Hand-over after the visit to the children's rehabilitation centres

They run some dozens of centres and repair their own equipment. They want a powered standing and stepping trainer: a wheeled frame that lifts a small child from sitting to standing and then walks both legs. Today two therapists do this by hand and tire within minutes. Plan for 300 a year.

**The children**
- Up to 50 kg, though many weigh 15 to 20 kg.
- Hip to knee 230 to 265 mm, knee to sole 260 to 320 mm, hips 180 to 220 mm wide.
- They board from behind, must not have to climb higher than 450 mm to sit, and should be standing within 20 seconds.

**Stepping**
- Up to 20 steps a minute with both legs. Either leg must also step alone.
- The thigh swings through at least 35 degrees. The knee bends at least 45 in the swing and comes within 5 of straight in the stance.
- If a leg stiffens, the machine must give way.

**Safety**
- IEC 60601-1 applies.
- Gaps that open and close stay under 4 mm or over 25 mm, because small fingers go everywhere.
- One button stops everything. With the power gone nothing may drop, and staff must still be able to free the legs and let the child down.

**Place and supply**
- Indoors, wiped with disinfectant after each child.
- 24 V on board, at most 270 W, no mains lead in use, one hour of stepping on a charge.
- Through door openings of 850 mm clear; no longer than 1,100 mm in use.
- Their van takes 900 mm of length, and two people lift it in, so 80 kg at most.
- Their technicians want to change a failed drive on site within two hours, with hand tools.

We have our usual metalworking, machining, welding, coating and assembly shops, and outside suppliers for mouldings, castings, forgings, foam, textiles, electronics and standard drives.

**Design reasoning**

**What moves the legs**

The child may bear no weight and make no effort, so the machine must carry each leg through the step. A treadmill moves only the floor, and a therapist would still be placing the feet. Motors at hip and knee would do it, but a suitable geared motor weighs about 2.1 kg, and one at the knee nearly doubles a shank of some 2.5 kg. I choose one crank a side, on a housing beside the hip, with two rods: a short one rocks the thigh, a long one works a lever on the shank. Either leg must step alone, so each crank gets its own motor.

With a throw of 37 mm, a 97 mm hip rod and a lug 114 mm from the hip, the thigh swings from 10 degrees back to 30 forward. The 198 mm knee rod and 76 mm lever bend the knee between 2 and 53 degrees. The linkage cannot pass straight, so the knee needs no stop.

The thigh link stays at 250 mm. Longer and shorter thighs are met by moving the saddle along four holes, so a child's hip can stand up to 20 mm off the machine's. I keep it so, because an adjustable thigh would change the gait with every setting; how far the cuff then drags on the leg is still open and has to be worked out. From knee to tread the shank adjusts from 246 to 321 mm in 15 mm steps, by a sprung index knob.

**Torque at the crank**

A 100 W motor at 3,000 rpm, a 100:1 worm box and a 13 to 39 tooth chain give 10 rpm, which is 20 steps a minute. At 45% efficiency that leaves 100 × 0.45 / 1.05 rad/s = 43 N m, far more than a child should meet. A friction limiter in the large chain wheel therefore passes only 5 to 16 N m, set within that range to 0.4 N m for each kg of the child. I estimate 12 N m with 25 kg on one tray, which is 0.48 for each kg. So a child who stands wholly on one leg can make the limiter slip, and the leg settles; the harness must always share the weight. A load switch at the saddle, set for each child, must allow stepping only while the harness carries half the weight; at 50 kg the limiter then meets 0.48 × 25 = 12 N m of its 16. Where the switch sits between saddle and arm has to be worked out, and whether an ordinary step trips it is to be tried.

The limiter has a second weakness. At the ends of the thigh's swing crank and rod line up, and a small crank torque becomes a large one at the hip. The controller therefore learns each child's motor current and backs off when it changes. That current shows little at the ends, so force sensors in both rods must make it back off there too, and open the motors' relay without the software; a limit above what a standing child puts on the rods has to be worked out.

The thigh hangs on a 20 mm shaft in two 6204 bearings. With 500 N on a tray, whose middle is 106 mm inboard of the inner bearing, the shaft bends at 500 × 106 / 785 = 68 MPa. I estimate up to 1,300 N in a rod, and 48 mm inboard that adds 80 MPa at most; together that is 148 MPa, where normalised C45 yields at about 305; fatigue at the collar's sharp shoulder has to be worked out. One design of turned aluminium cartridge serves crank and hip. The rods are laser-cut steel with spherical bearings, which forgive what welding pulls.

**Fingers at the guard**

Crank and hip rod run behind an aluminium guard, but thigh and knee rod must leave it. I curve its underside about the hip, at 195 mm radius, and leave an 11 mm slot. Both links are 8 mm thick there, with 1 mm of play inboard and 2 mm outboard. The thigh is 20 mm aluminium plate with a groove milled in each face. Its neck is the weak section: 500 N on the tray, 58 mm inboard of the link, gives 500 × 58 / 427 = 68 MPa of sideways bending, where 6061-T6 yields at about 240. The slot's ends stay 25 mm clear of both links.

**Lifting the child**

An overhead hoist would put a mast and sling where the therapist works. A saddle on a swinging arm lifts from below and leaves the rear open. The pivot's place decides whether it works, because the feet are already strapped in. With both cranks parked, a pivot beside the knees, 403 mm up, keeps hip to knee between 244 and 251 mm through the 80 degree lift. Put 100 mm lower, it would draw the hip about 348 mm from the knee.

A self-locking 3,000 N bed actuator pushes a 78 mm lever. Its shortest effective arm is 56 mm, which gives 168 N m. A 50 kg child at the highest saddle hole needs 490 × 0.303 = 148 N m, and the seat itself about 9 more. That is a thin margin, 7% before friction, which has to be worked out; if it takes up the rest, the actuator must be stronger. The 100 mm stroke at 8 mm/s takes 12.5 s.

Interlocks outside the software allow the lift only with both cranks parked, and stepping only with the seat fully up. A moulded ABS shroud closes the changing gap over the actuator to under 4 mm. It is the one injection mould I allow, because folded sheet would not follow that shape.

**A frame open at the back**

The base is one 50 × 25 × 2 tube bent to a U. Two sheet-steel housings stand on it, tied together only in front, above all by two hoops of 30 × 35 × 3 tube 102 mm apart. The seat beam runs back from the lower hoop. A lowered child sits about 660 mm behind the hoops, so 500 N gives 330 N m, or a 3.2 kN push and pull between them. With a 2 mm wall a hoop alone would then see about 118 MPa if its ends held firm and 235 if they turned freely, which is just where S235 yields. The hoops are therefore S355 with a 3 mm wall: their section modulus is 2,850 mm³ instead of 2,080, so free ends give 172 MPa, half of yield. I also tie the hoops with a spacer of the same tube, carry the actuator's cheeks under the lower one, and back the hoop ends with doublers and a rib to the brace. This is still the joint to proof-load first.

The rear casters sit on smaller tubes that slide 98 mm into the base. A one-piece base would be too long for the van. Two screws pass through each leg's top wall and press on its floor, so a slack screw still holds it.

At 300 a year laser, press brake, tube bender and lathe suit nearly everything, and stamping dies do not. Welded steel is powder-coated. Saddle, arm pads and side pads are self-skinning foam, which wipes clean. Bare die-cut hip cushions and cuff liners and plain webbing would have no such skin, and would be the hard part to disinfect. I therefore buy the cushions and liners in welded covers of coated fabric, and all the webbing coated; its hold in the buckles is to be tested.

**Supply and cables**

Two 12 V 7 Ah lead batteries stand low in the left housing, and the controller sits in the right. Battery leads cross inside the lower hoop, and the left motor's and sensor's leads inside the upper. The stop button opens the relay that feeds all the motors. Pull rings free the worm drives by hand, and a braked lever on the actuator lets the seat down.

**Building and repairing it**

The frame is welded in a jig and coated, then wheels and console go on. Each drive is built on the bench on its own steel plate and bolted in, followed by seat arm and actuator, legs, guards, saddle, electrics, handle, arm rests and covers. For service, six screws release a cover and expose chain, limiter and motor. Taking out a whole drive also means removing the guard, the leg links and the crank.

**Against the brief**

- Child sizes: met; 225 to 270 mm thigh (230 to 265 asked), 246 to 321 mm from knee to tread (260 to 320), 176 to 226 mm between hip cushions (180 to 220).
- Seat height: met for the saddle, about 390 to 405 mm, but missed at the hip brackets beside it, which reach 480 to 490 mm, over the 450 allowed. They must fold down for boarding and latch up beside the seated child. Hinge and latch have to be worked out, the latches need a proof load too, and how a child gets in between the brackets is to be tried.
- Standing within 20 s: 12.5 s at rated speed, but not shown with 50 kg at the top hole until the lift's friction is known; to be tested there.
- 50 kg: missed on one leg, where 0.48 × 50 = 24 N m is more than the limiter's 16 unless the harness shares the weight; seat and hoops to be proof-loaded.
- 20 steps a minute with both legs: met at the motors' rated speed; either leg alone makes 10.
- Joint angles: met; 39 degrees at the thigh (35 asked), 2 to 53 at the knee (5 to 45).
- Giving way: missed at the ends of the swing, where limiter and motor current feel little of a stiff leg; to be tested over the whole swing.
- Finger gaps: missed at the guard's slot, where a small fingertip can enter the 11 mm and be pushed along it, so to be tried with a test finger. The other gaps are laid out to the limits, to be tested. Rubber lips, thin enough for the 1 mm of play, must close the slot, parting only round the links. Their shape and hold have to be worked out; their drag, and whether they keep a finger out, are to be tested.
- Stop, holding and hand release without power: provided, to be tested, except that a leg bearing the whole weight makes its limiter slip and settles; how far the child then sinks into the harness has to be worked out.
- 24 V without a mains lead: met, by two 12 V batteries in series.
- 270 W: met; at 7.7 N m for each ampere, 16 N m a leg takes 2.1 A a motor, or 100 W for both. Electronics add 12 W, and even with the 80 W lift on top it is 192 W.
- One hour on a charge: about 2.6 Ah at 8 N m a leg, so met there. At a steady 16 N m it is 4.7 Ah, and missed: these batteries give some 60% of their 7 Ah within an hour, or 4.2. They must be larger, unless a heavy child's mean torque works out lower; to be tested.
- Length: met, 995 of 1,100 mm with the casters trailing. In the van: met, about 803 of 900 mm with the rear legs out.
- Doors: met, 748 of 850 mm even with both casters swung outward.
- Mass: estimated at 63.5 of 80 kg; to be weighed.
- Disinfectant: cushions, liners and webbing are coated; to be tested. The grips and the handle are bare foam and need a wipeable skin.
- Drive change in two hours and IEC 60601-1: to be tested.

The model that follows still lacks the load switch, the rod sensors, the folding brackets, the slot lips and the skin on grips and handle, and all five hold up its release.

design.py (build123d, millimetres) builds the pieces and their assembly, and ends with product, the parts list, where each made piece names the folder of its shop programs. Part 1 of 4:

FILE: design.py
"""Children's powered standing and stepping trainer. +x is forward; the child's right side is at -y."""

from functools import cache
from math import acos, atan2, cos, degrees, dist, pi, radians, sin, sqrt, tan

from build123d import *


RIGHT, LEFT = SIDES = (-1, 1)
HAND = {RIGHT: "Right", LEFT: "Left"}
CLEAR = {3: 3.4, 4: 4.5, 5: 5.5, 6: 6.6, 8: 9, 12: 13.5}  # ISO 273 clearance holes
CLINCH_HOLE = {5: 6.4, 6: 8.7}
WELD_NUT_HOLE, WELD_NUT_PILOT = 8, (7.9, 6.7, 0.75)  # weld nut DIN 929 M6: its hole, and its pilot's outside, bore and height
STANDOFF_D, STANDOFF_H = 7.1, 10

# Base and running gear. A size named _Y is a distance from the middle plane.
HALF_WIDTH = 330
BASE_W, BASE_H, TUBE_WALL, TUBE_R = 50, 25, 2, 4
BASE_Z, BASE_REAR, BASE_NOSE = 90, -146, 515
BASE_BEND = 75  # 1.5 x the tube's width
BASE_TOP, BASE_MID, RAIL_Y = BASE_Z + BASE_H, BASE_Z + BASE_H / 2, HALF_WIDTH - BASE_W / 2
COLLAR_L, COLLAR_CHEEK, COLLAR_T, CLAMP_PITCH = 23, 13, 3, 30
CLAMP_X = BASE_REAR + COLLAR_L / 2
LEG_W, LEG_H, LEG_R, LEG_TIP, CAP_T = 45, 20, 4, -450, 2
LEG_L, LEG_WALL = 400, 3
LEG_Z = BASE_Z + TUBE_WALL
LEG_STOP, LEG_SCREW_L = (8, 15), 30  # a pin ends the leg's way in; its screws pass through its top and press on its floor
KICK_X, KICK_Z, KICK_FOLD = 250, (95, 188), 12
CASTER_X, CASTER_WHEEL, CASTER_TREAD, CASTER_W, CASTER_TRAIL = -412, 65, 25, 48, 20
CASTER_TURN = {RIGHT: 100, LEFT: 65}
BOSS_D, BOSS_FLANGE, BOSS_LIP, BOSS_L, STEM_D, STEM_L = 18, 24, 2, 14, 10, 15  # drill and tap end 2 short of the leg's top wall
WHEEL_D, WHEEL_W, WHEEL_X, AXLE_D = 75, 24, 344, 8
FORK_L, FORK_W, FORK_T, FORK_TIP, FORK_BELOW = 60, 40, 3, 34, 15
CLIP_X, CLIP_L, CLIP_T, CLIP_PITCH, CLIP_PLAY = 362, 48, 2, 20, 0.3
CLIP_BOLTS = [CLIP_X - CLIP_PITCH / 2, CLIP_X + CLIP_PITCH / 2]
CRADLE_W = BASE_W + 2 * (CLIP_T + CLIP_PLAY)
CLIP_W = CRADLE_W + 2 * (CLIP_T + CLIP_PLAY)
SLEEVE_TUBE, VENT_D, WELD_PLAY = (10, 7), 4, 0.1  # bolt sleeves and weld vents

# Housings
HOUSING_L, HOUSING_TOP, HOUSING_R, SHEET, COVER_T = 244, 825, 50, 2, 1.2
HOUSING_X, HOUSING_H = HOUSING_L / 2, HOUSING_TOP - BASE_TOP
WALL_Y = 240
RIM_Y, COVER_Y = WALL_Y + SHEET, HALF_WIDTH - COVER_T
TAB_W, TAB_T, TAB_REACH = 16, 4, 14
COVER_ROWS, COVER_CORNER = (136, 454), 50
RIB_T, RIB_Y, RIB_DEPTH, RIB_TIP, RIB_Z = 4, 319, 20, 8, (530, 575)  # it tapers off under the chain wheel
DOUBLERS = {"hoop": (4, 340, 495, RIB_Y - RIM_Y), "console": (4, 578, 696, 82), "loop": (3, 605, 775, 82)}  # thickness, foot, top and width
AIR_SLOT, AIR_PITCH, AIR_ROWS = (3, 20), 10, [(-60, 335), (-25, 760)]  # eight slots low and eight high in each wall
BRACE_D, BRACE_W, BRACE_X, BRACE_Z, BRACE_SLOPE, BRACE_BEND, BRACE_IN = 30, 45, 244, 287, 25, 48, 10
BRACE_Y = RAIL_Y + 0.5
HOOP_W, HOOP_H, HOOP_WALL, HOOP_Y, HOOP_X, HOOP_BEND, HOOP_Z = 30, 35, 3, 303, 265, 48, (371, 473)
HOOP_GROMMET, DUCT_GROMMET = (17, 20, 23), (21, 26, 30)  # bore, hole and lip; a hoop is 24 wide inside
LOOP_D, THIN_WALL, LOOP_Y, LOOP_X, LOOP_Z, LOOP_BEND = 22, 1.5, 290, -195, (625, 767), 40
PANEL_T, PANEL_X, PANEL_Z, PANEL_R = 3, (-210, -100), (613, 799), 20
PANEL_NOTCH = 34  # round the hip's bearing
TETHER_Y, TETHER_Z, TETHER_W = 258, (371, 193), 25

# Pads, arm rests and handle
PAD_L, PAD_W, PAD_H, PAD_SEAM, PAD_DRAFT = 150, 60, 36, 8, 2
PAD_Y, SIDE_PAD_X, ARM_PAD_X = 208, -143, 15
INSERT_L, INSERT_W, INSERT_T, INSERT_PITCH = 110, 20, 5, 70
SHELF_T, SHELF_TOP, SHELF_X, SHELF_Y = 5, 822, (-62, 136), 176
SHELF_SCREWS = [(x, 797) for x in (-45, 5, 55)]
GRIP_D, FOAM_D, GRIP_X, GRIP_Y, GRIP_TOP, GRIP_L = 25, 33, 114, 200, 932, 107
HANDLE_BAR, HANDLE_SLOPE, HANDLE_L, HANDLE_BEND, HANDLE_FOAM = (314, 894), 27, 298, 50, 146
HANDLE_BOLTS = (237, 282)  # back from the cross bar
HANDLE_Y, HANDLE_SLEEVE, FOAM_BORE = WALL_Y - GRIP_D / 2, (*SLEEVE_TUBE, GRIP_D + 0.5), 24.2  # the foam is blown on with air, over the sleeves' dressed ends, and then grips by 3%
ROOT_T, ROOT_Y, ROOT_ANGLE, ROOT_ARC, ROOT_TAIL, ROOT_HOLE = 3, (207, 327), 23, 44, 5, 28  # the bolt-on flange at the handle's root, on the housing's shoulder
ROOT_SCREW_Y, ROOT_SCREW_TURN = (252, 319), 14

# Console. Along its sloping head u runs forward from the crook, w up from the underside, v inboard from the outer face.
CONSOLE_Y, CONSOLE_T, CONSOLE_SLOPE, CROOK = 290, 1.5, 26, (181, 725)
CONSOLE_H, CONSOLE_L, CONSOLE_FOOT, SHOULDER_R, CHIN_R, NOSE_R = 48, 150, 567, 45, 35, 24
ARM_W, HEAD_W, HEAD_U = 50, 220, 45
STOP_AT, STOP_HOLE, ROCKER_AT, ROCKER_HOLE = (88, 27), 22.3, (19, 20), (19.2, 12.9)
SCREEN_AT, SCREEN_GLASS, SCREEN_PITCH = (94, 144), (64, 110), (66, 126)  # 5 inch
SOCKETS, SOCKET_D = [(44, 25), (108, 50), (68, 64)], 16  # GX16 panel sockets
SIDE_DUCT, BRIDGE_W, BRIDGE_T = (151, 712), 20, 8
DUCT_Z, CONSOLE_BOLTS_Z, DUCT_Y = 633, (594, 680), CONSOLE_Y - ARM_W / 2
CONSOLE_TABS = [(14, CONSOLE_T + TAB_REACH, 90), (112, CONSOLE_T + TAB_REACH, 90), (CONSOLE_L - CONSOLE_T - TAB_REACH, 40, 180),
                (CONSOLE_L - CONSOLE_T - TAB_REACH, HEAD_W - 40, 180), (HEAD_U + CONSOLE_T + TAB_REACH, HEAD_W - 40, 0)]

# Seat and lift
BEAM_W, BEAM_H, BEAM_WALL, CHEEK_T = 45, 30, 2.5, 5
BEAM_CORNER, BEAM_RISE, BEAM_TAIL = (118, HOOP_Z[0]), 24, 135  # between the housings the beam rises away from the actuator
SEAT_PIVOT, SEAT_SWING, LEVER_L, LEVER_T = (-90, 403), 80, 78, 6  # by the parked knees: hip to knee stays 244 to 251 through the lift
CHEEK_CREST, CHEEK_LAP, CHEEK_BEND = 12, 50, 20  # past the beam's end and along it: the cheeks arch over the levers, and leave over 25 for a finger
ARM_D, ARM_BEND, ARM_LEAN, ARM_L = 30, 88, 7, 215
ARM_RUN, ARM_RISE, ARM_NOSE = 60, 9, 18  # out of its bend the arm rises to the pivot
SLEEVE_D, SLEEVE_FROM, SLEEVE_L, KNOB_UP, KNOB_D, KNOB_BOSS = 35, 106, 100, 42, 42, (20, 9)
KNOB_THREAD, KNOB_PITCH, KNOB_PIN, INDEX_HOLE = 12, 1.5, (6, 5), 6.5
SADDLE_HOLES = [SLEEVE_FROM + KNOB_UP + 15 * i for i in range(4)]
SADDLE_L, SADDLE_W, SADDLE_H, SADDLE_PLATE_T, SADDLE_PITCH = 210, 112, 29, 5, 62
SADDLE_DIP, SADDLE_CREST, SADDLE_TAIL = (-52, 25), (5, 73), 50  # along it and high: it brings the child's hips up to the hip axis
BRACKET_X, BRACKET_W, BRACKET_T, BRACKET_BEND, BRACKET_REACH, BRACKET_PITCH = 65, 60, 5, 7, 148, 34
HIP_WIDTH, HIP_WIDTHS, CUSHION_L, CUSHION_T, EAR_Y, EAR_NUT_Y = 200, (176, 226), 80, 10, 88, 72  # between the hip cushions: as set, least and most
BRACKET_Y, CUSHION_Z = HIP_WIDTH / 2 + CUSHION_T + BRACKET_T, BRACKET_REACH - CUSHION_L / 2
HARNESS_FRONT, HARNESS_SCREWS, HARNESS_DROP, HARNESS_LOOP_R = 205, (95, 130), 75, 54.5
LIFT_ANCHOR, LIFT_PIN, PIVOT_PIN = (235, 324), 10, 12
CHEEK_TOE, CHEEK_TOE_R = 12.5, 10  # the lift cheeks run on under the lower hoop, and end so deep at its front
SHROUD_T, SHROUD_X, SHROUD_W, SHROUD_Z = 3, (0, 114, 207), (48, 72), (318, 334)  # rear, step and front; its walls pass tube and gearbox at under 4
SHROUD_DRAFT, SHROUD_SCREWS = 1, (67, 95)  # ahead of the beam's corner, and up its tail
LIFT_STROKE = 2 * LEVER_L * sin(radians(SEAT_SWING / 2))

# Leg linkage, in the side plane; angles count anticlockwise seen from the right
HIP, CRANK, THROW = (-74, 671), (46, 632), 37  # the hip's axis lies about 70 ahead of the raised saddle's face
THIGH_L = 250  # the saddle's four holes suit thighs of 225 to 270, so nothing in the linkage is set
SHANK_L, SIZE_STEP, SIZE_STEPS = 328, 15, 5  # at its longest
LUG_L, LUG_ANGLE, HIP_ROD_L = 114, 14, 97
KNEE_LEVER_L, KNEE_LEVER_ANGLE, KNEE_ROD_L = 76, 108, 198
CRANK_ANGLE, PARK = {RIGHT: 162, LEFT: 342}, 190  # for the lift both cranks are parked, with the knees by the seat's pivot
LINK_Y, THIGH_T, THIGH_R, LUG_R = 192, 20, 20, 17  # thigh, knee rod and shank share one plane, 38 clear of the wall
SHANK_D, SHANK_W, SHANK_TUBE, SIZE_KNOB = 30, 25, (25, 165), 140  # below the knee: the tube's ends and its knob
SLIDER_D, SLIDER_W, SLIDER_R, SLIDER_TOP = 25, 20, 3, 110  # round-edged bar, for the tube's R2 inside corners
SLIDER_X = (SHANK_D - SLIDER_D) / 2 - TUBE_WALL
KNEE_LEVER_T, KNEE_LEVER_R, KNEE_LEVER_FOOT = 4, 19, 62
ROD_T, ROD_W, EYE_R = 10, 20, 19
NECK_T, GROOVE_R, SLOT_PLAY = 8, 10, (1, 2)  # the knee rod, and the thigh between two round grooves, pass the guard's slot: play inboard, and outboard, where a load leans them
GUARD_SLOT = NECK_T + sum(SLOT_PLAY)
PIN_D, EYE_D, BALL_D, BALL_W, EYE_W = 15, 26, 22, 12, 9  # spherical plain bearing GE15C, ISO 12240-1
EYE_SEAT = EYE_D - 0.03  # P7
PIN_COLLAR, PIN_SHIM, PIN_WASHER, END_PLAY, FLOAT = 22, (21, 15.1, 2), (17, 6.4, 3), 0.8, 1  # DIN 988 shim, DIN 6340 washer
SEAT_BUSH, KNEE_BUSH, RUN_PLAY = (12, 14, 7, 1), (PIN_D, 19, 10, 2), 0.04  # bore, outside, length and flange; ISO 3547 and ISO 2795
CRANK_T, CRANK_R, CRANK_GAP, SHIM_T = 12, 20, 2, 1
CRANK_PRESS, CRANK_BEVEL = 0.04, 4  # shaft and pin are pressed in (H7/s6) and welded in a 90 degree V, which bears 13 MPa a stride
THIGH_IN, THIGH_OUT = LINK_Y - THIGH_T / 2, LINK_Y + THIGH_T / 2
HIP_ROD_Y = THIGH_OUT + PIN_SHIM[2] + BALL_W / 2
KNEE_FORK_Y, KNEE_FORK_W = LINK_Y - SHANK_W / 2 - KNEE_LEVER_T, SHANK_W + 2 * KNEE_LEVER_T
CUFF_R, CUFF_T, CUFF_H, CUFF_BELOW, CUFF_BACK, CUFF_SCREW, LINER_T = 56, 4, 70, 72, 48, 36, 8
STRAP_W, STRAP_T, CUFF_CORNER, MAT_CORNER = 38, 2, 12, 8
TRAY_T, TRAY_BEND, TRAY_TOE, TRAY_WALL, TRAY_TAPER = 5, 7, 165, 84, (22, 75)  # at every size it passes over 50 above the floor and under the hoop
TRAY_W, TRAY_HEEL, TRAY_LIP, TRAY_BACK, TRAY_SCREWS, INSTEP_X, INSTEP_Z, MAT_T = 146, 52, 40, 42, (30, 52, 74), 50, 30, 2
TRAY_Y = LINK_Y + SLIDER_W / 2 + TRAY_T
GUARD_T, GUARD_Y, GUARD_X, GUARD_Z, GUARD_GAP = 2, 168, (-139, 132), (586, 735), 3.5  # its flanges' feet end the slot, 25 clear of thigh and knee rod
FLOOR_R, FLOOR_ARC, FLOOR_BEND, FLOOR_LAP = 195, (-13, 31), 16, 22  # the guard's underside curves about the hip, over 25 from the knee's fork and from the crank
FLOOR_Y, FLOOR_SCREW_Z = LINK_Y + NECK_T / 2 + SLOT_PLAY[1], GUARD_Z[0] + FLOOR_LAP / 2
FLOOR_W, LIP_W, POST_L = WALL_Y - FLOOR_Y, FLOOR_Y - GUARD_SLOT - GUARD_Y, WALL_Y - GUARD_Y - GUARD_T
PLATE_POSTS, WALL_POSTS = [(-92, 722)], [(105, 721)]  # 45 or more from the crank
BELT_W, BELT_T, BELT_FRONT, BELT_POST, BELT_POST_D = 50, 3, 40, (-85, 762), 20
BACK_X, BACK_RISE, BACK_PAD = -150, 30, (200, 90, 14)  # the back strap's pad lies behind the lower ribs

# Drives
SHAFT_D, BEARING_D, BEARING_W, INNER_RING_D = 20, 47, 14, 28.6  # bearing 6204
BEARING_SEAT, END_WASHER = BEARING_D - 0.02, (28, 8.4, 4)  # N7; the washer covers the inner ring's face, beyond its rounded corner
PLATE_T, CARTRIDGE_L, CARTRIDGE_D, SPIGOT_D, FLANGE_D, FLANGE_T, FLANGE_PCD, SHOULDER_D = 6, 42, 58, 56, 84, 6, 72, 41
PLATE_Y, CARTRIDGE_Y = RIM_Y + PLATE_T, 233
CRANK_Y = CARTRIDGE_Y - CRANK_GAP - CRANK_T
PLATE_SCREWS = [(-48, 722), (-74, 616), (-8, 694), (14, 566), (78, 566), (14, 372), (78, 372)]
SENSOR_R, SENSOR_Y = 55, CRANK_Y + CRANK_T + 1.2  # it sees the crank arm within 11 degrees of its parked place
LEAD_CLIPS, LEAD_CLIP_D, LOOM_CLIP_D = [(x, 545) for x in (28, 64)], 12, 20  # keep the leads off the chain
LOOM_CLIP = (252, 502)  # y and z of its screw, on the right housing's front
P_CLIP_WALL, P_CLIP_FOOT, P_CLIP_T = 1.2, 6, 2  # the foot reaches from the bore to the screw
CHAIN_PITCH, ROLLER_D, TOOTH_W, CHAIN_H, CHAIN_W, TEETH = 9.525, 6.35, 5.3, 8.2, 12, (13, 39)  # ISO 606 06B-1
PINION_HUB_D, PINION_L = 28, 25  # stock sprocket: hub and length through the bore
LIMITER_D, LIMITER_HUB_D, LIMITER_SEAT, LIMITER_L, WHEEL_L = 65, 48, 41, 41, 30  # stock friction hub; WHEEL_L reaches to its plate wheel's outer face
CHAIN_SPAN, TAKE_UP, MOTOR_SHAFT_D, GEARBOX_H = 196, 8, 12, 47  # 68 links; the gearmotor slides by TAKE_UP, with its release rod, to tension them
MOTOR_AT = (CRANK[0], CRANK[1] - CHAIN_SPAN)
MOTOR_FEET, MOTOR_FOOT_T, WORM_OFFSET, WORM_H = [(way * x, z) for way in (-1, 1) for x, z in ((18, -50), (28, 64))], 4, 31, 31
RELEASE_AT, RELEASE_THREAD = (-46, -29, 14), 10  # the end of a gearmotor's release pin, from its output and its foot
RELEASE_Y, RELEASE_Z, RING_X, RING_D = PLATE_Y + RELEASE_AT[2], MOTOR_AT[1] + RELEASE_AT[1], -134, 20
WHEEL_Y = CARTRIDGE_Y + CARTRIDGE_L + SHIM_T
CHAIN_Y = WHEEL_Y + WHEEL_L - TOOTH_W
SHAFT_COLLAR, END_GAP = 27, 0.8  # a shaft ends short of what its screw clamps
HIP_SHAFT_Y = THIGH_IN + END_GAP
SHAFTS = {"crank": (CRANK_T, CARTRIDGE_Y - CRANK_Y, WHEEL_Y + LIMITER_L - END_GAP - CRANK_Y),  # where stub, collar and shaft end
          "hip": (THIGH_OUT - HIP_SHAFT_Y, CARTRIDGE_Y - HIP_SHAFT_Y, CARTRIDGE_Y + CARTRIDGE_L - END_GAP - HIP_SHAFT_Y)}
KEY_W, KEY_L, KEY_SEAT, KEYWAY_TOP = 6, 28, 3.5, 12.8  # DIN 6885 for a 20 mm shaft
KEY_Y = WHEEL_Y + KEY_L / 2

# Supply and controller
BATTERY, CLAMP_T, CLAMP_SCREWS = (94, 65, 151), 1.5, [(x, 290) for x in (-70, -20)]  # 12 V 7 Ah, on end
BUMPER_D, BUMPER_T, CLAMP_SLOT = 10, 3, 3  # these take up the 1 mm by which batteries differ
CLAMP_DROP, CLAMP_BAND, CLAMP_WING = 75, 25, 30  # its wings pass 30 under the terminals
TERMINAL, TERMINAL_Y, TERMINAL_BELOW = (6, 6.3, 8), 22, 16
PLUS, MINUS = -TERMINAL_Y, TERMINAL_Y  # the tabs' places across a battery
BATTERY_TOP = BASE_TOP + SHEET + BATTERY[2]
FUSE_AT, FUSE_D, JACK_AT = (296.5, 300), 15, (317, 237)  # y and z on the left housing's back
CHARGE_FUSE_L, CHARGE_FUSE_FOOT = 40, 6
BOARD_L, BOARD_W, BOARD_T, BOARD_Z, BOARD_HOLE = 180, 120, 1.6, 195, 4.3
BOARD_SCREWS = [(x, y) for x in (-84, 0, 84) for y in (-54, 54)]
BOARD_PLUGS = {"battery": (66, 44), "right motor": (26, 44), "left motor": (-18, 44), "lift motor": (-62, 44), "lift encoder": (-64, -45), "right home": (-42, -45),
               "left home": (-22, -45), "screen": (20, -45), "stop": (42, -45), "main switch": (64, -45)}


def polar(centre, length, angle):
    return centre[0] + length * cos(radians(angle)), centre[1] + length * sin(radians(angle))


def bearing_to(a, b):
    return degrees(atan2(b[1] - a[1], b[0] - a[0]))


def elbow(a, reach_a, b, reach_b):
    """Where two links from a and b meet, right of the line from a to b."""
    span = dist(a, b)
    return polar(a, reach_a, bearing_to(a, b) - degrees(acos((reach_a ** 2 + span ** 2 - reach_b ** 2) / (2 * reach_a * span))))


def leg(crank_angle):
    """The leg's pins, and thigh and shank angles from plumb, at a crank angle."""
    pin = polar(CRANK, THROW, crank_angle)
    lug = elbow(HIP, LUG_L, pin, HIP_ROD_L)
    thigh = bearing_to(HIP, lug) + 90 - LUG_ANGLE
    knee = polar(HIP, THIGH_L, thigh - 90)
    lever = elbow(knee, KNEE_LEVER_L, pin, KNEE_ROD_L)
    shank = (bearing_to(knee, lever) + 90 - KNEE_LEVER_ANGLE + 180) % 360 - 180
    return {"pin": pin, "lug": lug, "knee": knee, "lever": lever, "thigh": thigh, "shank": shank, "hip rod": bearing_to(pin, lug), "knee rod": bearing_to(pin, lever)}


LEG = {side: leg(CRANK_ANGLE[side]) for side in SIDES}
LIFT_EYE = polar(SEAT_PIVOT, LEVER_L, -90 - SEAT_SWING / 2)
LIFT_L = dist(LIFT_ANCHOR, LIFT_EYE)
ARM_TIP, ARM_HEEL = (polar((0, 0), reach, ARM_RISE) for reach in (ARM_NOSE, -ARM_RUN))
ARM_KNEE = polar(polar(ARM_HEEL, ARM_BEND, 90 + ARM_RISE), ARM_BEND, 180 - ARM_LEAN)
SENSOR_AT = polar(CRANK, SENSOR_R, PARK)
COVER_SCREWS = [((way * (HOUSING_X - SHEET - TAB_REACH), z), 90 + way * 90) for z in COVER_ROWS for way in (-1, 1)]
COVER_SCREWS += [(polar((way * (HOUSING_X - HOUSING_R), HOUSING_TOP - HOUSING_R), sqrt((HOUSING_R - SHEET) ** 2 - (TAB_W / 2) ** 2) - TAB_REACH, angle), angle + 180)
                 for way, angle in ((-1, 180 - COVER_CORNER), (1, COVER_CORNER))]
HANDLE_SCREWS = [polar(HANDLE_BAR, -back, HANDLE_SLOPE) for back in HANDLE_BOLTS]
SHOULDER, ROOT_SCREWS = (HOUSING_X - HOUSING_R, HOUSING_H - HOUSING_R), [(y, way * ROOT_SCREW_TURN) for y in ROOT_SCREW_Y for way in (-1, 1)]
LEG_STOP_X = LEG_TIP + CAP_T + LEG_L + LEG_STOP[0] / 2
FLANGE_SCREWS = [polar(centre, FLANGE_PCD / 2, angle) for centre in (CRANK, HIP) for angle in (45, 135, 225, 315)]
MOTOR_SCREWS = [(MOTOR_AT[0] + x, MOTOR_AT[1] + z) for x, z in MOTOR_FEET]
BOARD_POSTS = [(x, BOARD_Z + y) for x, y in BOARD_SCREWS]
SCREEN_SCREWS = [(SCREEN_AT[0] + a * SCREEN_PITCH[0] / 2, SCREEN_AT[1] + b * SCREEN_PITCH[1] / 2) for a in (-1, 1) for b in (-1, 1)]
HOUSING_ORIGIN = Pos(0, -BASE_TOP)
MIN = (Align.CENTER, Align.CENTER, Align.MIN)
MAX = (Align.CENTER, Align.CENTER, Align.MAX)


# Sketches that several pieces share

def outline(*corners):
    """A face through corners (x, y), or (x, y, radius) where they are rounded."""
    with BuildSketch() as sketch:
        Polygon(*[corner[:2] for corner in corners], align=None)
        for x, y, *radius in corners:
            if radius and radius[0]:
                fillet(sketch.vertices().sort_by_distance((x, y, 0))[0], radius[0])
    return sketch.sketch


def strip(thickness, *path):
    """The section of a folded sheet: the path runs along its middle, with (x, y, inside radius) at each bend."""
    points = [complex(*p[:2]) for p in path]
    ways = [(b - a) / abs(b - a) for a, b in zip(points, points[1:])]
    faces = {1: [], -1: []}
    for hand, corners in faces.items():
        for point, given, a, b in zip(points, path, ways[:1] + ways, ways + ways[-1:]):
            corner = point + hand * 1j * thickness * (a + b) / abs(a + b) ** 2
            corners.append((corner.real, corner.imag, given[2] + thickness * ((b / a).imag * hand < 0) if given[2:] else 0))
    return outline(*faces[-1], *faces[1][::-1])


def lobes(*circles):
    """The face that a band round the circles (x, y, radius) encloses, taken anticlockwise."""
    pairs = list(zip(circles, circles[1:] + circles[:1]))
    normals = [bearing_to(a, b) - degrees(acos((a[2] - b[2]) / dist(a[:2], b[:2]))) for a, b in pairs]
    with BuildSketch() as sketch:
        with BuildLine():
            for (a, b), before, after in zip(pairs, normals[-1:] + normals, normals):
                ThreePointArc(*[polar(a, a[2], before + (after - before) % 360 * part) for part in (0, 0.5, 1)])
                Line(polar(a, a[2], after), polar(b, b[2], after))
        make_face()
    return sketch.sketch


def box_section(width, height, wall, radius):
    with BuildSketch() as sketch:
        RectangleRounded(width, height, radius)
        RectangleRounded(width - 2 * wall, height - 2 * wall, radius - wall, mode=Mode.SUBTRACT)
    return sketch.sketch


def ring(outside, inside):
    with BuildSketch() as sketch:
        Circle(outside / 2)
        Circle(inside / 2, mode=Mode.SUBTRACT)
    return sketch.sketch


def turned(*steps):
    """Half the section of a round piece, through corners (diameter, z), for revolving about z."""
    return Plane.XZ * outline(*[(d / 2, z, *radius) for d, z, *radius in steps])


def hairpin(leg_length, half_width, radius):
    """The centre line of a U that opens toward -x, its cross bar on the y axis."""
    with BuildLine() as line:
        FilletPolyline((-leg_length, -half_width), (0, -half_width), (0, half_width), (-leg_length, half_width), radius=radius)
    return line.wire()


def on_end(path):
    """The plane square to the start of a flat path, its x in the path's plane."""
    return Plane(path @ 0, x_dir=Vector(0, 0, 1).cross(path % 0), z_dir=path % 0)


def channel(width, top, foot, thickness, radius):
    """The section of a folded U: its back's outside at z = top, its legs ending at z = foot."""
    y, z = (width - thickness) / 2, top + (thickness if foot > top else -thickness) / 2
    return Plane.YZ * strip(thickness, (-y, foot), (-y, z, radius), (y, z, radius), (y, foot))


def housing_outline():
    return outline((-HOUSING_X, 0), (HOUSING_X, 0), (HOUSING_X, HOUSING_H, HOUSING_R), (-HOUSING_X, HOUSING_H, HOUSING_R))


def underside(top, inset=0):
    """The corners of a guard's underside in the side view, on its middle line or inside that: an arc about the hip, turned up at both ends."""
    rear, front = GUARD_X[0] + 1.5 * GUARD_T + inset, GUARD_X[1] - 1.5 * GUARD_T - inset
    x, z = polar(HIP, (FLOOR_R - inset) / cos(radians(FLOOR_ARC[1] - FLOOR_ARC[0]) / 2), sum(FLOOR_ARC) / 2 - 90)
    first, last = [(end, z + (end - x) * tan(radians(slope)), FLOOR_BEND) for end, slope in zip((rear, front), FLOOR_ARC)]
    return (rear, top), first, (x, z, FLOOR_R - GUARD_T / 2), last, (front, top)


# Base and running gear

@cache
def make_base():
    nose = BASE_NOSE - BASE_W / 2
    path = hairpin(nose - BASE_REAR, RAIL_Y, BASE_BEND)
    with BuildPart() as base:
        sweep(on_end(path) * box_section(BASE_W, BASE_H, TUBE_WALL, TUBE_R), path)
        with Locations(Plane.XZ), Locations([(x - nose, 0) for x in CLIP_BOLTS]):
            Cylinder((SLEEVE_TUBE[0] + WELD_PLAY) / 2, 2 * HALF_WIDTH + 2, mode=Mode.SUBTRACT)
        with Locations([(CLAMP_X - nose, side * RAIL_Y, 0) for side in SIDES]), GridLocations(0, CLAMP_PITCH, 1, 2):
            Cylinder(CLEAR[6] / 2, BASE_H, align=MIN, mode=Mode.SUBTRACT)
        with Locations([(LEG_STOP_X - nose, side * RAIL_Y, 0) for side in SIDES]):
            Cylinder((LEG_STOP[0] + WELD_PLAY) / 2, BASE_H, align=MAX, mode=Mode.SUBTRACT)
    return base.part


@cache
def make_leg_stop():
    """Welded into a rail from below, and dressed flush."""
    with BuildPart() as stop:
        Cylinder(LEG_STOP[0] / 2, LEG_STOP[1], align=MIN)
    return stop.part


@cache
def make_kick_plate():
    """Keeps the feet of whoever stands at the console out of the trays' way."""
    half, high = SHEET / 2, KICK_Z[1] - KICK_Z[0]
    with BuildPart() as plate:
        extrude(Plane.YZ * strip(SHEET, (half, 0), (half, high - half, SHEET), (KICK_FOLD, high - half)), KICK_X - HOUSING_X)
    return plate.part


@cache
def make_base_sleeve():
    """Keeps a fork bolt from crushing the rail; its welds are dressed flush."""
    return spacer(*SLEEVE_TUBE, BASE_W)


@cache
def make_socket_collar():
    """Its cheeks run on under the housing."""
    inside, start, end, top = BASE_W / 2 + CLIP_PLAY, COLLAR_L / 2, COLLAR_L / 2 + COLLAR_CHEEK, -COLLAR_T - 0.5
    with BuildPart() as collar:
        extrude(channel(2 * (inside + COLLAR_T), COLLAR_T, -BASE_H, COLLAR_T, COLLAR_T), COLLAR_L / 2, both=True)
        for side in SIDES:
            extrude(Plane.XZ.offset(side * inside) * outline((start, -BASE_H), (end, -BASE_H), (end, top, 2), (start, top)), side * COLLAR_T)
        with GridLocations(0, CLAMP_PITCH, 1, 2):
            Hole(WELD_NUT_HOLE / 2)
    return collar.part


@cache
def make_rear_leg():
    with BuildPart() as tube:
        extrude(Plane.YZ * box_section(LEG_W, LEG_H, LEG_WALL, LEG_R), LEG_L)
        with Locations((CASTER_X - LEG_TIP - CAP_T, 0, 0)):
            Cylinder(BOSS_D / 2, LEG_H, align=MAX, mode=Mode.SUBTRACT)
        with Locations((CLAMP_X - LEG_TIP - CAP_T, 0, 0)), GridLocations(0, CLAMP_PITCH, 1, 2):
            Cylinder(CLEAR[6] / 2, LEG_H, align=MIN, mode=Mode.SUBTRACT)
    return tube.part


@cache
def make_leg_cap():
    with BuildPart() as cap:
        with BuildSketch():
            RectangleRounded(LEG_W, LEG_H, LEG_R)
        extrude(amount=CAP_T)
    return cap.part


@cache
def make_caster_boss():
    body = BOSS_D - 0.2
    with BuildPart() as boss:
        revolve(turned((STEM_D, 0), (BOSS_FLANGE, 0), (BOSS_FLANGE, BOSS_LIP), (body, BOSS_LIP), (body, BOSS_L - 0.5), (body - 1, BOSS_L), (STEM_D, BOSS_L)), Axis.Z)
    return boss.part


@cache
def make_fork_cheek():
    top, half = BASE_Z - CLIP_T - WHEEL_D / 2, FORK_L / 2
    with BuildPart() as cheek:
        extrude(outline((-half, top), (-half, top - 30, 60), (-FORK_TIP / 2, -FORK_BELOW, 10), (FORK_TIP / 2, -FORK_BELOW, 10), (half, top - 30, 60), (half, top)), FORK_T)
        Hole((AXLE_D + 0.2) / 2)
    return cheek.part


@cache
def make_fork_cradle():
    """Carries the fork under the rail; its sides lie under those of the fork clip."""
    tail, flat = WHEEL_X - FORK_L / 2 - CLIP_X, CRADLE_W / 2 - 2 * CLIP_T - 2
    with BuildPart() as cradle:
        extrude(channel(CRADLE_W, -CLIP_T, BASE_H - 3, CLIP_T, CLIP_T), CLIP_L / 2, both=True)
        extrude(outline((tail, -flat, 2), (-CLIP_L / 2, -flat), (-CLIP_L / 2, flat), (tail, flat, 2)), -CLIP_T)
        with Locations(Plane.XZ), Locations((0, BASE_H / 2)), GridLocations(CLIP_PITCH, 0, 2, 1):
            Hole(CLEAR[6] / 2)
    return cradle.part


@cache
def make_fork_clip():
    with BuildPart() as clip:
        extrude(channel(CLIP_W, BASE_H + CLIP_T, 1, CLIP_T, CLIP_T), CLIP_L / 2, both=True)
        fillet(clip.edges().filter_by(Axis.Y).group_by(Axis.Z)[0], 4)
        with Locations(Plane.XZ), Locations((0, BASE_H / 2)), GridLocations(CLIP_PITCH, 0, 2, 1):
            Hole(CLEAR[6] / 2)
    return clip.part


BRACE_RISE = BRACE_Z - (BRACE_X - HOUSING_X) * tan(radians(BRACE_SLOPE)) - BASE_TOP
BRACE_REACH = (BRACE_X - HOUSING_X + BRACE_IN) / cos(radians(BRACE_SLOPE))


@cache
def make_brace():
    with BuildLine() as line:
        FilletPolyline((0, 0), (0, BRACE_RISE), polar((0, BRACE_RISE), BRACE_REACH, 180 - BRACE_SLOPE), radius=BRACE_BEND)
    with BuildPart() as brace:
        sweep(on_end(line.wire()) * box_section(BRACE_D, BRACE_W, TUBE_WALL, TUBE_R), line.wire())
    return brace.part


@cache
def make_hoop():
    path = hairpin(HOOP_X - HOUSING_X, HOOP_Y, HOOP_BEND)
    with BuildPart() as hoop:
        sweep(on_end(path) * box_section(HOOP_W, HOOP_H, HOOP_WALL, TUBE_R), path)
    return hoop.part


HOOP_GAP = HOOP_Z[1] - HOOP_Z[0] - HOOP_H


@cache
def make_hoop_spacer():
    with BuildPart() as spacer:
        extrude(box_section(HOOP_W, HOOP_H, HOOP_WALL, TUBE_R), HOOP_GAP)
        with Locations(Plane.XZ), Locations((0, HOOP_GAP / 2)):
            Cylinder(VENT_D / 2, HOOP_H, align=MAX, mode=Mode.SUBTRACT)  # weld vent
    return spacer.part


# Housings: flat pieces are drawn as seen from the right, from the top of the base

def wall(side):
    """Its ears close the guard's outer side where that stands past the housing; on the right the console does so in front."""
    rear, *foot, front = underside(GUARD_Z[1], -1.5 * GUARD_T)
    with BuildPart() as plate:
        extrude(housing_outline(), SHEET)
        extrude(HOUSING_ORIGIN * outline((*rear, 4), *foot, (*front, 4)), SHEET)
        if side == RIGHT:
            split(bisect_by=Plane.YZ.offset(HOUSING_X), keep=Keep.BOTTOM)
        with BuildSketch(), Locations(HOUSING_ORIGIN), Locations(AIR_ROWS), GridLocations(AIR_PITCH, 0, 8, 1):
            SlotOverall(AIR_SLOT[1], AIR_SLOT[0], rotation=90)
        extrude(amount=SHEET, mode=Mode.SUBTRACT)
        tips = FLANGE_SCREWS + MOTOR_SCREWS  # so that these screws can't bottom on the wall
        holes = {SPIGOT_D + 1: [HIP, CRANK], CLEAR[6]: PLATE_SCREWS + tips, CLEAR[5]: PLATE_POSTS, CLEAR[8]: [BELT_POST], 14: [SENSOR_AT],
                 CLINCH_HOLE[6]: SHELF_SCREWS + HANDLE_SCREWS, CLINCH_HOLE[5]: WALL_POSTS}
        holes.update({STANDOFF_D: BOARD_POSTS} if side == RIGHT else {CLINCH_HOLE[5]: WALL_POSTS + CLAMP_SCREWS})
        for diameter, places in holes.items():
            with Locations(HOUSING_ORIGIN), Locations(places):
                Hole(diameter / 2)
    return plate.part


@cache
def make_right_wall():
    return wall(RIGHT)


@cache
def make_left_wall():
    return wall(LEFT)


def across_rim(side, y):
    return y - RIM_Y if side == RIGHT else COVER_Y - y


def root_holes(side):
    """On the outside of a rim's shoulder, for the handle's flange."""
    return [Pos(*polar(SHOULDER, HOUSING_R, ROOT_ANGLE + turn), across_rim(side, y)) * Rot(0, 0, ROOT_ANGLE + turn) * Rot(0, 90, 0) for y, turn in ROOT_SCREWS]


def rim(side):
    """The band round a housing; z runs from its edge nearer the left."""
    x, depth = HOUSING_X - SHEET / 2, COVER_Y - RIM_Y
    front = lambda y, z: Pos(x, z - BASE_TOP, across_rim(side, y)) * Rot(0, 90, 0)
    back = lambda y, z: Pos(-x, z - BASE_TOP, across_rim(side, y)) * Rot(0, 90, 0)
    with BuildPart() as band:
        extrude(strip(SHEET, (-x, 0), (-x, HOUSING_H - SHEET / 2, HOUSING_R - SHEET), (x, HOUSING_H - SHEET / 2, HOUSING_R - SHEET), (x, 0)), depth)
        with Locations(front(BRACE_Y + 1, BRACE_Z + 0.5)):
            Box(BRACE_W + 2, BRACE_D / cos(radians(BRACE_SLOPE)) + 1.6, 2 * SHEET, mode=Mode.SUBTRACT)
        holes = [(CLINCH_HOLE[5], back(TETHER_Y, z)) for z in TETHER_Z] + [(VENT_D, back(LOOP_Y, z)) for z in LOOP_Z] + [(HOOP_GROMMET[1], front(HOOP_Y, z)) for z in HOOP_Z]
        holes += [(4, place * Pos(0, 0, -SHEET / 2)) for place in root_holes(side)]
        if side == RIGHT:
            holes += [(DUCT_GROMMET[1], front(DUCT_Y, DUCT_Z)), (CLEAR[4], front(*LOOM_CLIP))] + [(CLEAR[6], front(DUCT_Y, z)) for z in CONSOLE_BOLTS_Z]
        else:
            holes += [(FUSE_D + 0.3, back(*FUSE_AT)), (8.2, back(*JACK_AT))]
        for diameter, place in holes:
            with Locations(place):
                Cylinder(diameter / 2, 2 * SHEET, mode=Mode.SUBTRACT)
        with BuildSketch(back(RELEASE_Y, RELEASE_Z)):
            SlotCenterToCenter(TAKE_UP, CLEAR[4], rotation=90)  # for the release rod
        extrude(amount=SHEET, both=True, mode=Mode.SUBTRACT)
    return band.part


@cache
def make_right_rim():
    return rim(RIGHT)


@cache
def make_left_rim():
    return rim(LEFT)


@cache
def make_housing_floor():
    with BuildPart() as floor:
        Box(HOUSING_L - 2 * SHEET, COVER_Y - RIM_Y, SHEET, align=MIN)
    return floor.part


def doubler(name, y, holes):
    """Spreads a push or pull over the rim and into the wall; x runs outboard from the wall."""
    thickness, foot, top, width = DOUBLERS[name]
    with BuildPart() as plate:
        Box(width, top - foot, thickness, align=Align.MIN)
        for diameter, z in holes:
            with Locations((y - RIM_Y, z - foot)):
                Hole(diameter / 2)
    return plate.part


@cache
def make_hoop_doubler():
    return doubler("hoop", HOOP_Y, [(HOOP_GROMMET[2] + 1, z) for z in HOOP_Z])


@cache
def make_console_doubler():
    return doubler("console", DUCT_Y, [(DUCT_GROMMET[2] + 2, DUCT_Z)] + [(CLEAR[6], z) for z in CONSOLE_BOLTS_Z])


@cache
def make_loop_doubler():
    return doubler("loop", LOOP_Y, [(VENT_D, z) for z in LOOP_Z])


@cache
def make_rim_rib():
    """Stiffens the rim's free edge behind the hoops, and hands the seat's load on to the end of the brace."""
    back, slope = HOUSING_X - SHEET, tan(radians(BRACE_SLOPE))
    on_brace = lambda x: (x, BRACE_Z + BRACE_IN * slope + (x - HOUSING_X + BRACE_IN) / slope)
    heel = on_brace(back - RIB_DEPTH + RIB_T)
    with BuildPart() as rib:
        extrude(outline(on_brace(back), (back, RIB_Z[1]), (back - RIB_TIP, RIB_Z[1]), (back - RIB_DEPTH, RIB_Z[0], 40), (back - RIB_DEPTH, heel[1]), heel), RIB_T)
    return rib.part


@cache
def make_screw_tab():
    with BuildPart() as tab:
        extrude(outline((-TAB_REACH, -TAB_W / 2), (7, -TAB_W / 2, 5), (7, TAB_W / 2, 5), (-TAB_REACH, TAB_W / 2)), TAB_T)
        Hole(4 / 2)
    return tab.part


@cache
def make_cover():
    with BuildPart() as cover:
        extrude(housing_outline(), COVER_T)
        with Locations(HOUSING_ORIGIN), Locations([place for place, _ in COVER_SCREWS]):
            Hole(CLEAR[4] / 2)
    return cover.part


@cache
def make_side_loop():
    path = hairpin(-HOUSING_X - LOOP_X, (LOOP_Z[1] - LOOP_Z[0]) / 2, LOOP_BEND)
    with BuildPart() as loop:
        sweep(on_end(path) * ring(LOOP_D, LOOP_D - 2 * THIN_WALL), path)
    return loop.part


@cache
def make_right_panel():
    """Hip panel with a ledge for its pad; origin on the wall, under the pad's middle."""
    rear, front = (x - SIDE_PAD_X for x in PANEL_X)
    low, bend, ledge, half = PANEL_Z[0] - PANEL_Z[1], -2 * PANEL_T, WALL_Y - PAD_Y + PAD_W / 2 - 8, PANEL_T / 2
    with BuildPart() as panel:
        extrude(Plane.YZ.offset(rear) * strip(PANEL_T, (half, low), (half, -half, PANEL_T), (ledge, -half)), front - rear)
        extrude(Plane.XZ * outline((rear, low, PANEL_R), (front, low, 4), (front, 0), (rear + PANEL_R, 0), (rear + PANEL_R, bend - 1), (rear, bend - 1, PANEL_R - 1)),
                -ledge, mode=Mode.INTERSECT)
        with Locations((0, WALL_Y - PAD_Y, 0)), GridLocations(INSERT_PITCH, 0, 2, 1):
            Hole(CLEAR[5] / 2)
        with Locations(Plane.XZ), Locations((HIP[0] - SIDE_PAD_X, HIP[1] - PANEL_Z[1])):
            Hole(PANEL_NOTCH)
    return panel.part


@cache
def make_left_panel():
    return mirror(make_right_panel(), Plane.XZ)


@cache
def make_right_shelf():
    """Carries the forearm pad and the upright grip; origin on the wall, at the level of its top."""
    rear, front = SHELF_X
    half, drop, leg_end, edge = SHELF_T / 2, SHELF_TOP - SHELF_SCREWS[0][1] + 11, SHELF_SCREWS[-1][0] + 13, WALL_Y - SHELF_Y
    with BuildPart() as shelf:
        extrude(Plane.YZ.offset(rear) * strip(SHELF_T, (half, -drop), (half, -half, SHELF_T), (edge, -half)), front - rear)
        extrude(outline((rear, 0), (leg_end, 0), (leg_end, 2 * SHELF_T + 4, 3), (front, 2 * SHELF_T + 4, 18), (front, edge, 18), (rear, edge, 10)), -drop, mode=Mode.INTERSECT)
        with Locations((ARM_PAD_X, WALL_Y - PAD_Y, 0)), GridLocations(INSERT_PITCH, 0, 2, 1):
            Hole(CLEAR[5] / 2)
        with Locations((GRIP_X, WALL_Y - GRIP_Y, 0)):
            Hole(VENT_D / 2)
        with Locations(Plane.XZ), Locations([(x, z - SHELF_TOP) for x, z in SHELF_SCREWS]):
            Hole(CLEAR[6] / 2)
    return shelf.part


@cache
def make_left_shelf():
    return mirror(make_right_shelf(), Plane.XZ)


GRIP_TUBE_L = GRIP_TOP - 4 - SHELF_TOP


@cache
def make_grip_tube():
    with BuildPart() as tube:
        extrude(ring(GRIP_D, GRIP_D - 2 * THIN_WALL), GRIP_TUBE_L)
    return tube.part


@cache
def make_handle():
    path = hairpin(HANDLE_L, HANDLE_Y, HANDLE_BEND)
    with BuildPart() as handle:
        sweep(on_end(path) * ring(GRIP_D, GRIP_D - 2 * THIN_WALL), path)
        with Locations(Plane.XZ), Locations([(-back, 0) for back in HANDLE_BOLTS]):
            Hole((HANDLE_SLEEVE[0] + WELD_PLAY) / 2)
    return handle.part


@cache
def make_handle_sleeve():
    """Keeps a handle bolt from crushing the tube."""
    return spacer(*HANDLE_SLEEVE)


def root_screws(radius):
    return [Pos(0, y - HANDLE_Y, 0) * Rot(0, turn, 0) * Pos(0, 0, radius) for y, turn in ROOT_SCREWS]


@cache
def make_handle_flange():
    """Rolled to the housing's shoulder, and slid on the handle after its foam. Origin on the shoulder's centre; z points through the tube, y outboard."""
    half, apex = ROOT_ARC / 2, (0, (HOUSING_R + ROOT_T / 2) / cos(radians(ROOT_ARC / 2)))
    reach = apex[1] * sin(radians(half)) + ROOT_TAIL
    with BuildPart() as flange:
        extrude(Plane.XZ.offset(HANDLE_Y - ROOT_Y[0]) * strip(ROOT_T, polar(apex, reach, 180 + half), (*apex, HOUSING_R), polar(apex, reach, -half)), ROOT_Y[0] - ROOT_Y[1])
        fillet(flange.edges().filter_by(lambda e: abs(e.length - ROOT_T) < 1e-6), ROOT_TAIL - 1)
        Hole(ROOT_HOLE / 2)
        with Locations(root_screws(HOUSING_R)):
            Cylinder(CLEAR[4] / 2, 4 * ROOT_T, mode=Mode.SUBTRACT)
    return flange.part


# Pads: self-skinning polyurethane foam, each with tapped steel strips glued into its back

def insert_pocket():
    with BuildPart() as pocket:
        with BuildSketch():
            RectangleRounded(INSERT_L + 1.2, INSERT_W + 1.2, 4)
        extrude(amount=INSERT_T, taper=PAD_DRAFT)
        with GridLocations(INSERT_PITCH, 0, 2, 1):
            Cone(5, 4.5, INSERT_T + 5, align=MIN)
    return pocket.part


def cushion(length, width, height, corner):
    """A drafted block, widest at its seam, with a rounded lower edge."""
    with BuildPart() as block:
        for amount in (height - PAD_SEAM, -PAD_SEAM):
            with BuildSketch(Plane.XY.offset(PAD_SEAM)):
                RectangleRounded(length, width, corner)
            extrude(amount=amount, taper=PAD_DRAFT)
        fillet(block.edges().group_by(Axis.Z)[0], PAD_SEAM - 2)
    return block.part


@cache
def make_pad():
    block, pocket = cushion(PAD_L, PAD_W, PAD_H, 20), insert_pocket()
    with BuildPart() as pad:
        add(block)
        fillet(pad.edges().group_by(Axis.Z)[-1], 14)
        add(pocket, mode=Mode.SUBTRACT)
    return pad.part


@cache
def make_saddle_pad():
    """Thin at its nose, at -x, and thick under the buttocks, where it falls to the rear so that it lies nearly level when lowered."""
    block, pocket, end = cushion(SADDLE_L, SADDLE_W, SADDLE_CREST[1], 16), insert_pocket(), SADDLE_L / 2 + 1
    with BuildPart() as pad:
        add(block)
        extrude(Plane.XZ * outline((-end, 0), (end, 0), (end, SADDLE_TAIL), (*SADDLE_CREST, 40), (*SADDLE_DIP, 30), (-end, SADDLE_H)), SADDLE_W, both=True, mode=Mode.INTERSECT)
        fillet(pad.edges().filter_by(lambda e: e.bounding_box().min.Z > 2 * PAD_SEAM and e.bounding_box().size.X > 1), 6)
        with GridLocations(0, SADDLE_PITCH, 1, 2):
            add(pocket, mode=Mode.SUBTRACT)
    return pad.part


@cache
def make_pad_insert():
    with BuildPart() as insert:
        with BuildSketch():
            RectangleRounded(INSERT_L, INSERT_W, 4)
        extrude(amount=INSERT_T)
        with GridLocations(INSERT_PITCH, 0, 2, 1):
            Hole(5 / 2)
    return insert.part

# Console: all its pieces are drawn in u, v, w

CONSOLE = Pos(CROOK[0], -CONSOLE_Y, CROOK[1]) * Rot(0, -CONSOLE_SLOPE, 0)


def on_console(x, z):
    """u and w of a place in the side view."""
    return polar((0, 0), dist(CROOK, (x, z)), bearing_to(CROOK, (x, z)) - CONSOLE_SLOPE)


def console_edge(x, w):
    """Where the upright line at x crosses the sloping line at w."""
    return (x - CROOK[0] + w * sin(radians(CONSOLE_SLOPE))) / cos(radians(CONSOLE_SLOPE)), w


FOOT_W = on_console(HOUSING_X, CONSOLE_FOOT)[1]


def console_side():
    return Plane.XZ * outline((0, 0), (CONSOLE_L + 1, 0), (CONSOLE_L + 1, CONSOLE_H), (*console_edge(HOUSING_X, CONSOLE_H), SHOULDER_R),
                              console_edge(HOUSING_X, FOOT_W), (*console_edge(CROOK[0], FOOT_W), CHIN_R))


def console_plan(rear, inset):
    """The head and its arm from above."""
    near, far, nose = inset, HEAD_W - inset, CONSOLE_L - inset
    return outline((rear, near), (nose, near, NOSE_R - inset), (nose, far, NOSE_R - inset), (HEAD_U + inset, far), (HEAD_U + inset, ARM_W - inset, 2 + inset), (rear, ARM_W - inset))


def upright_face(x, z):
    """A place on the middle of the console's upright, its z pointing forward."""
    u, w = on_console(x, z)
    return Pos(u, ARM_W / 2, w) * Rot(0, 90 + CONSOLE_SLOPE, 0)


@cache
def make_console_wall():
    half, radius = CONSOLE_T / 2, NOSE_R - CONSOLE_T
    with BuildPart() as side:
        extrude(strip(CONSOLE_T, (-200, half), (CONSOLE_L - half, half, radius), (CONSOLE_L - half, HEAD_W - half, radius), (HEAD_U, HEAD_W - half)), 200, both=True)
        extrude(console_side(), -HEAD_W, mode=Mode.INTERSECT)
    return side.part


@cache
def make_console_inner_wall():
    half = CONSOLE_T / 2
    with BuildPart() as side:
        extrude(strip(CONSOLE_T, (-200, ARM_W - half), (HEAD_U + half, ARM_W - half, 2), (HEAD_U + half, HEAD_W - CONSOLE_T)), 200, both=True)
        extrude(console_side(), -HEAD_W, mode=Mode.INTERSECT)
        with Locations(Plane.XZ), Locations(on_console(*SIDE_DUCT)):
            Hole(DUCT_GROMMET[1] / 2)
    return side.part


@cache
def make_console_top():
    """The face with the controls, running on over the shoulder and down the back."""
    half = CONSOLE_T / 2
    foot = on_console(HOUSING_X + half, CONSOLE_FOOT + 1)
    with BuildPart() as top:
        extrude(Plane.XZ * strip(CONSOLE_T, foot, (*console_edge(HOUSING_X + half, CONSOLE_H - half), SHOULDER_R - CONSOLE_T), (CONSOLE_L, CONSOLE_H - half)), -HEAD_W)
        extrude(console_plan(-200, CONSOLE_T), 200, both=True, mode=Mode.INTERSECT)
        with BuildSketch(Plane.XY.offset(CONSOLE_H)):
            with Locations(STOP_AT):
                Circle(STOP_HOLE / 2)
            with Locations(ROCKER_AT):
                Rectangle(*ROCKER_HOLE)
            with Locations(SCREEN_AT):
                RectangleRounded(SCREEN_GLASS[0] + 1, SCREEN_GLASS[1] + 1, 2)
            with Locations(SCREEN_SCREWS):
                Circle(CLEAR[3] / 2)
        extrude(amount=-CONSOLE_T, mode=Mode.SUBTRACT)
        for diameter, z in [(DUCT_GROMMET[2] + 4, DUCT_Z)] + [(CLEAR[6], z) for z in CONSOLE_BOLTS_Z]:
            with Locations(upright_face(HOUSING_X, z)):
                Cylinder(diameter / 2, 4 * CONSOLE_T, mode=Mode.SUBTRACT)
    return top.part


@cache
def make_console_front():
    half = SHEET / 2
    with BuildPart() as front:
        extrude(Plane.XZ.offset(-CONSOLE_T) * strip(SHEET, console_edge(HOUSING_X + CONSOLE_T + 0.5, FOOT_W + half), (*console_edge(CROOK[0] - half, FOOT_W + half), CHIN_R - SHEET),
                                                    on_console(CROOK[0] - half, CROOK[1] - 1)), 2 * CONSOLE_T - ARM_W)
        with Locations(upright_face(CROOK[0], DUCT_Z)):
            Cylinder(DUCT_GROMMET[1] / 2, 4 * SHEET, mode=Mode.SUBTRACT)
    return front.part


@cache
def make_console_bridge():
    """Takes a console bolt's pull across to the side walls."""
    with BuildPart() as bridge:
        Box(BRIDGE_W, ARM_W - 2 * (CONSOLE_T + WELD_PLAY), BRIDGE_T, align=MIN)
        Hole(6 / 2)
    return bridge.part


@cache
def make_console_bottom():
    with BuildPart() as bottom:
        extrude(console_plan(0.5, 0), -CONSOLE_T)
        with Locations(SOCKETS):
            Hole((SOCKET_D + 0.2) / 2)
        with Locations([tab[:2] for tab in CONSOLE_TABS]):
            Hole(CLEAR[4] / 2)
    return bottom.part


# Seat

BEAM_FRONT = HOOP_X - HOOP_W / 2
BEAM_RUN = BEAM_FRONT - BEAM_CORNER[0]


def under_beam(drop):
    """The places of the shroud's two screws, so far under the beam, their z pointing down. Origin on the beam's corner."""
    return [Rot(0, 0, turn) * Pos(along, -BEAM_H / 2 - drop, 0) * Rot(90, 0, 0) for turn, along in ((0, SHROUD_SCREWS[0]), (-BEAM_RISE, -SHROUD_SCREWS[1]))]


@cache
def make_beam():
    """Origin on its corner."""
    with BuildLine() as line:
        FilletPolyline((BEAM_RUN, 0), (0, 0), polar((0, 0), BEAM_TAIL, 180 - BEAM_RISE), radius=ARM_BEND)
    with BuildPart() as beam:
        sweep(on_end(line.wire()) * box_section(BEAM_H, BEAM_W, BEAM_WALL, TUBE_R), line.wire())
        with Locations(under_beam(0)):
            Cylinder(4 / 2, 4 * BEAM_WALL, mode=Mode.SUBTRACT)
    return beam.part


def shroud_block(inset=0, past=0):
    """The shroud's outside, or its hollow, which runs out past its lower edge and both its ends."""
    (rear, step, front), (narrow, wide) = [x - BEAM_CORNER[0] for x in SHROUD_X], [width / 2 - inset for width in SHROUD_W]
    drop, (low, high) = BEAM_H / 2 + inset, [z - BEAM_CORNER[1] for z in SHROUD_Z]
    corner, edge, eye = -drop * tan(radians(BEAM_RISE / 2)), SHROUD_T + 3 - inset, BEAM_W / 2 + 2
    plan = [(rear - past, narrow, 0), (step + inset, narrow, 1 + inset), (step + inset, wide, edge), (front - inset, wide, edge)]
    plan += [(front - inset, eye, 0), (front + past, eye, 0)] if past else []
    foot = Plane((0, low, 0), (1, 0, 0), (0, 1, 0))
    with BuildPart() as block:
        extrude(foot * outline(*[(x, -z, radius) for x, z, radius in plan], *plan[::-1]), BEAM_TAIL)
        draft(block.faces().filter_by(Axis.Y, reverse=True), foot, SHROUD_DRAFT)
        extrude(outline((rear - past, low - past), (front + past, high - past), (front + past, -drop), (corner, -drop, ARM_BEND + drop),
                        (rear - past, (corner - rear + past) * tan(radians(BEAM_RISE)) - drop)), wide, both=True, mode=Mode.INTERSECT)
        roof = block.faces().filter_by(lambda face: face.normal_at().Y > 0.5)
        fillet(roof.edges().filter_by(lambda rim: abs(rim.center().Z) > 1), SHROUD_T + 1 - inset)
    return block.part


def shroud_moulding():
    outside, hollow = shroud_block(), shroud_block(SHROUD_T, 10)
    with BuildPart() as shroud:
        add(outside)
        add(hollow, mode=Mode.SUBTRACT)
    return shroud.part


@cache
def make_lift_shroud():
    """Hangs under the beam and over the actuator, and shuts off the gap between them, which opens and closes as the actuator swings. Origin on the beam's corner."""
    blank = shroud_moulding()
    with BuildPart() as shroud:
        add(blank)
        with Locations(under_beam(0)):
            Cylinder(CLEAR[4] / 2, 4 * SHROUD_T, mode=Mode.SUBTRACT)
    return shroud.part


@cache
def make_pivot_cheek():
    """Origin on the seat pivot."""
    corner = (BEAM_CORNER[0] - SEAT_PIVOT[0], BEAM_CORNER[1] - SEAT_PIVOT[1])
    crest, end = (polar(corner, BEAM_TAIL + past, 180 - BEAM_RISE) for past in (CHEEK_CREST, -CHEEK_LAP))
    with BuildPart() as cheek:
        with BuildSketch():
            add(strip(BEAM_H, (0, 0), (*crest, CHEEK_BEND), end))
            Circle(BEAM_H / 2)
        extrude(amount=CHEEK_T)
        Hole(PIVOT_PIN / 2)
    return cheek.part


@cache
def make_lift_cheek():
    """Covers the actuator's rear eye, as far back as the shroud. Welded to the lower hoop's back and underside, it keeps the tube square under the seat's load."""
    rear, front, top = SHROUD_X[2] + 1 - LIFT_ANCHOR[0], BEAM_FRONT - LIFT_ANCHOR[0], HOOP_Z[0] + HOOP_H / 2 - LIFT_ANCHOR[1]
    toe, under = front + HOOP_W, top - HOOP_H
    with BuildPart() as cheek:
        extrude(outline((rear, -front, 14), (front, -front, 14), (toe, under - CHEEK_TOE, CHEEK_TOE_R), (toe, under), (front, under, TUBE_R - 1), (front, top), (rear, top, 2)), CHEEK_T)
        Hole(LIFT_PIN / 2)
    return cheek.part


@cache
def make_seat_arm():
    """Origin on the seat pivot."""
    with BuildLine() as line:
        nose = Line(ARM_TIP, ARM_HEEL)
        TangentArc(ARM_HEEL, ARM_KNEE, tangent=nose % 1)
        PolarLine(ARM_KNEE, ARM_L, 90 - ARM_LEAN)
    with BuildPart() as arm:
        sweep(on_end(line.wire()) * box_section(ARM_D, ARM_D, TUBE_WALL, TUBE_R), line.wire())
        Hole((PIVOT_PIN + 3) / 2)
        with Locations(Pos(*ARM_KNEE) * Rot(0, 0, 90 - ARM_LEAN) * Rot(-90, 0, 0)), Locations([(up, 0) for up in SADDLE_HOLES]):
            Cylinder(INDEX_HOLE / 2, ARM_D, align=MIN, mode=Mode.SUBTRACT)
    return arm.part


@cache
def make_seat_lever():
    eye = polar((0, 0), LEVER_L, -90 - SEAT_SWING / 2)
    with BuildPart() as lever:
        extrude(lobes((0, 0, 18), (*polar((0, 0), -48, ARM_RISE), 11), (*eye, 14)), LEVER_T)
        Hole(SEAT_BUSH[1] / 2)
        with Locations(eye):
            Hole(LIFT_PIN / 2)
    return lever.part


@cache
def make_saddle_sleeve():
    with BuildPart() as sleeve:
        extrude(Plane.YZ * box_section(SLEEVE_D, SLEEVE_D, TUBE_WALL, TUBE_R), SLEEVE_L)
        with Locations((KNOB_UP, 0, 0)):
            Cylinder(CLEAR[KNOB_THREAD] / 2, SLEEVE_D, align=MAX, mode=Mode.SUBTRACT)
    return sleeve.part


@cache
def make_knob_boss():
    diameter, length = KNOB_BOSS
    with BuildPart() as boss:
        revolve(turned((KNOB_THREAD, 0), (diameter, 0), (diameter, length - 0.5), (diameter - 1, length), (KNOB_THREAD, length)), Axis.Z)
    return boss.part


EAR_NUTS = [(BRACKET_X + way * BRACKET_PITCH / 2, -side * EAR_NUT_Y) for side in SIDES for way in (-1, 1)]


@cache
def make_saddle_plate():
    """With an ear on each side for a hip bracket."""
    end, half = SADDLE_L / 2 - 7, SADDLE_W / 2 - 7
    ear = 2 * BRACKET_X - end
    corners = [(-end, half, 10), (ear, half, 12), (ear, EAR_Y, 8), (end, EAR_Y, 8)]
    with BuildPart() as plate:
        extrude(outline(*[(x, -y, radius) for x, y, radius in corners], *corners[::-1]), SADDLE_PLATE_T)
        with GridLocations(INSERT_PITCH, SADDLE_PITCH, 2, 2):
            Hole(CLEAR[5] / 2)
        with Locations(EAR_NUTS):
            Hole(CLINCH_HOLE[6] / 2)
    return plate.part
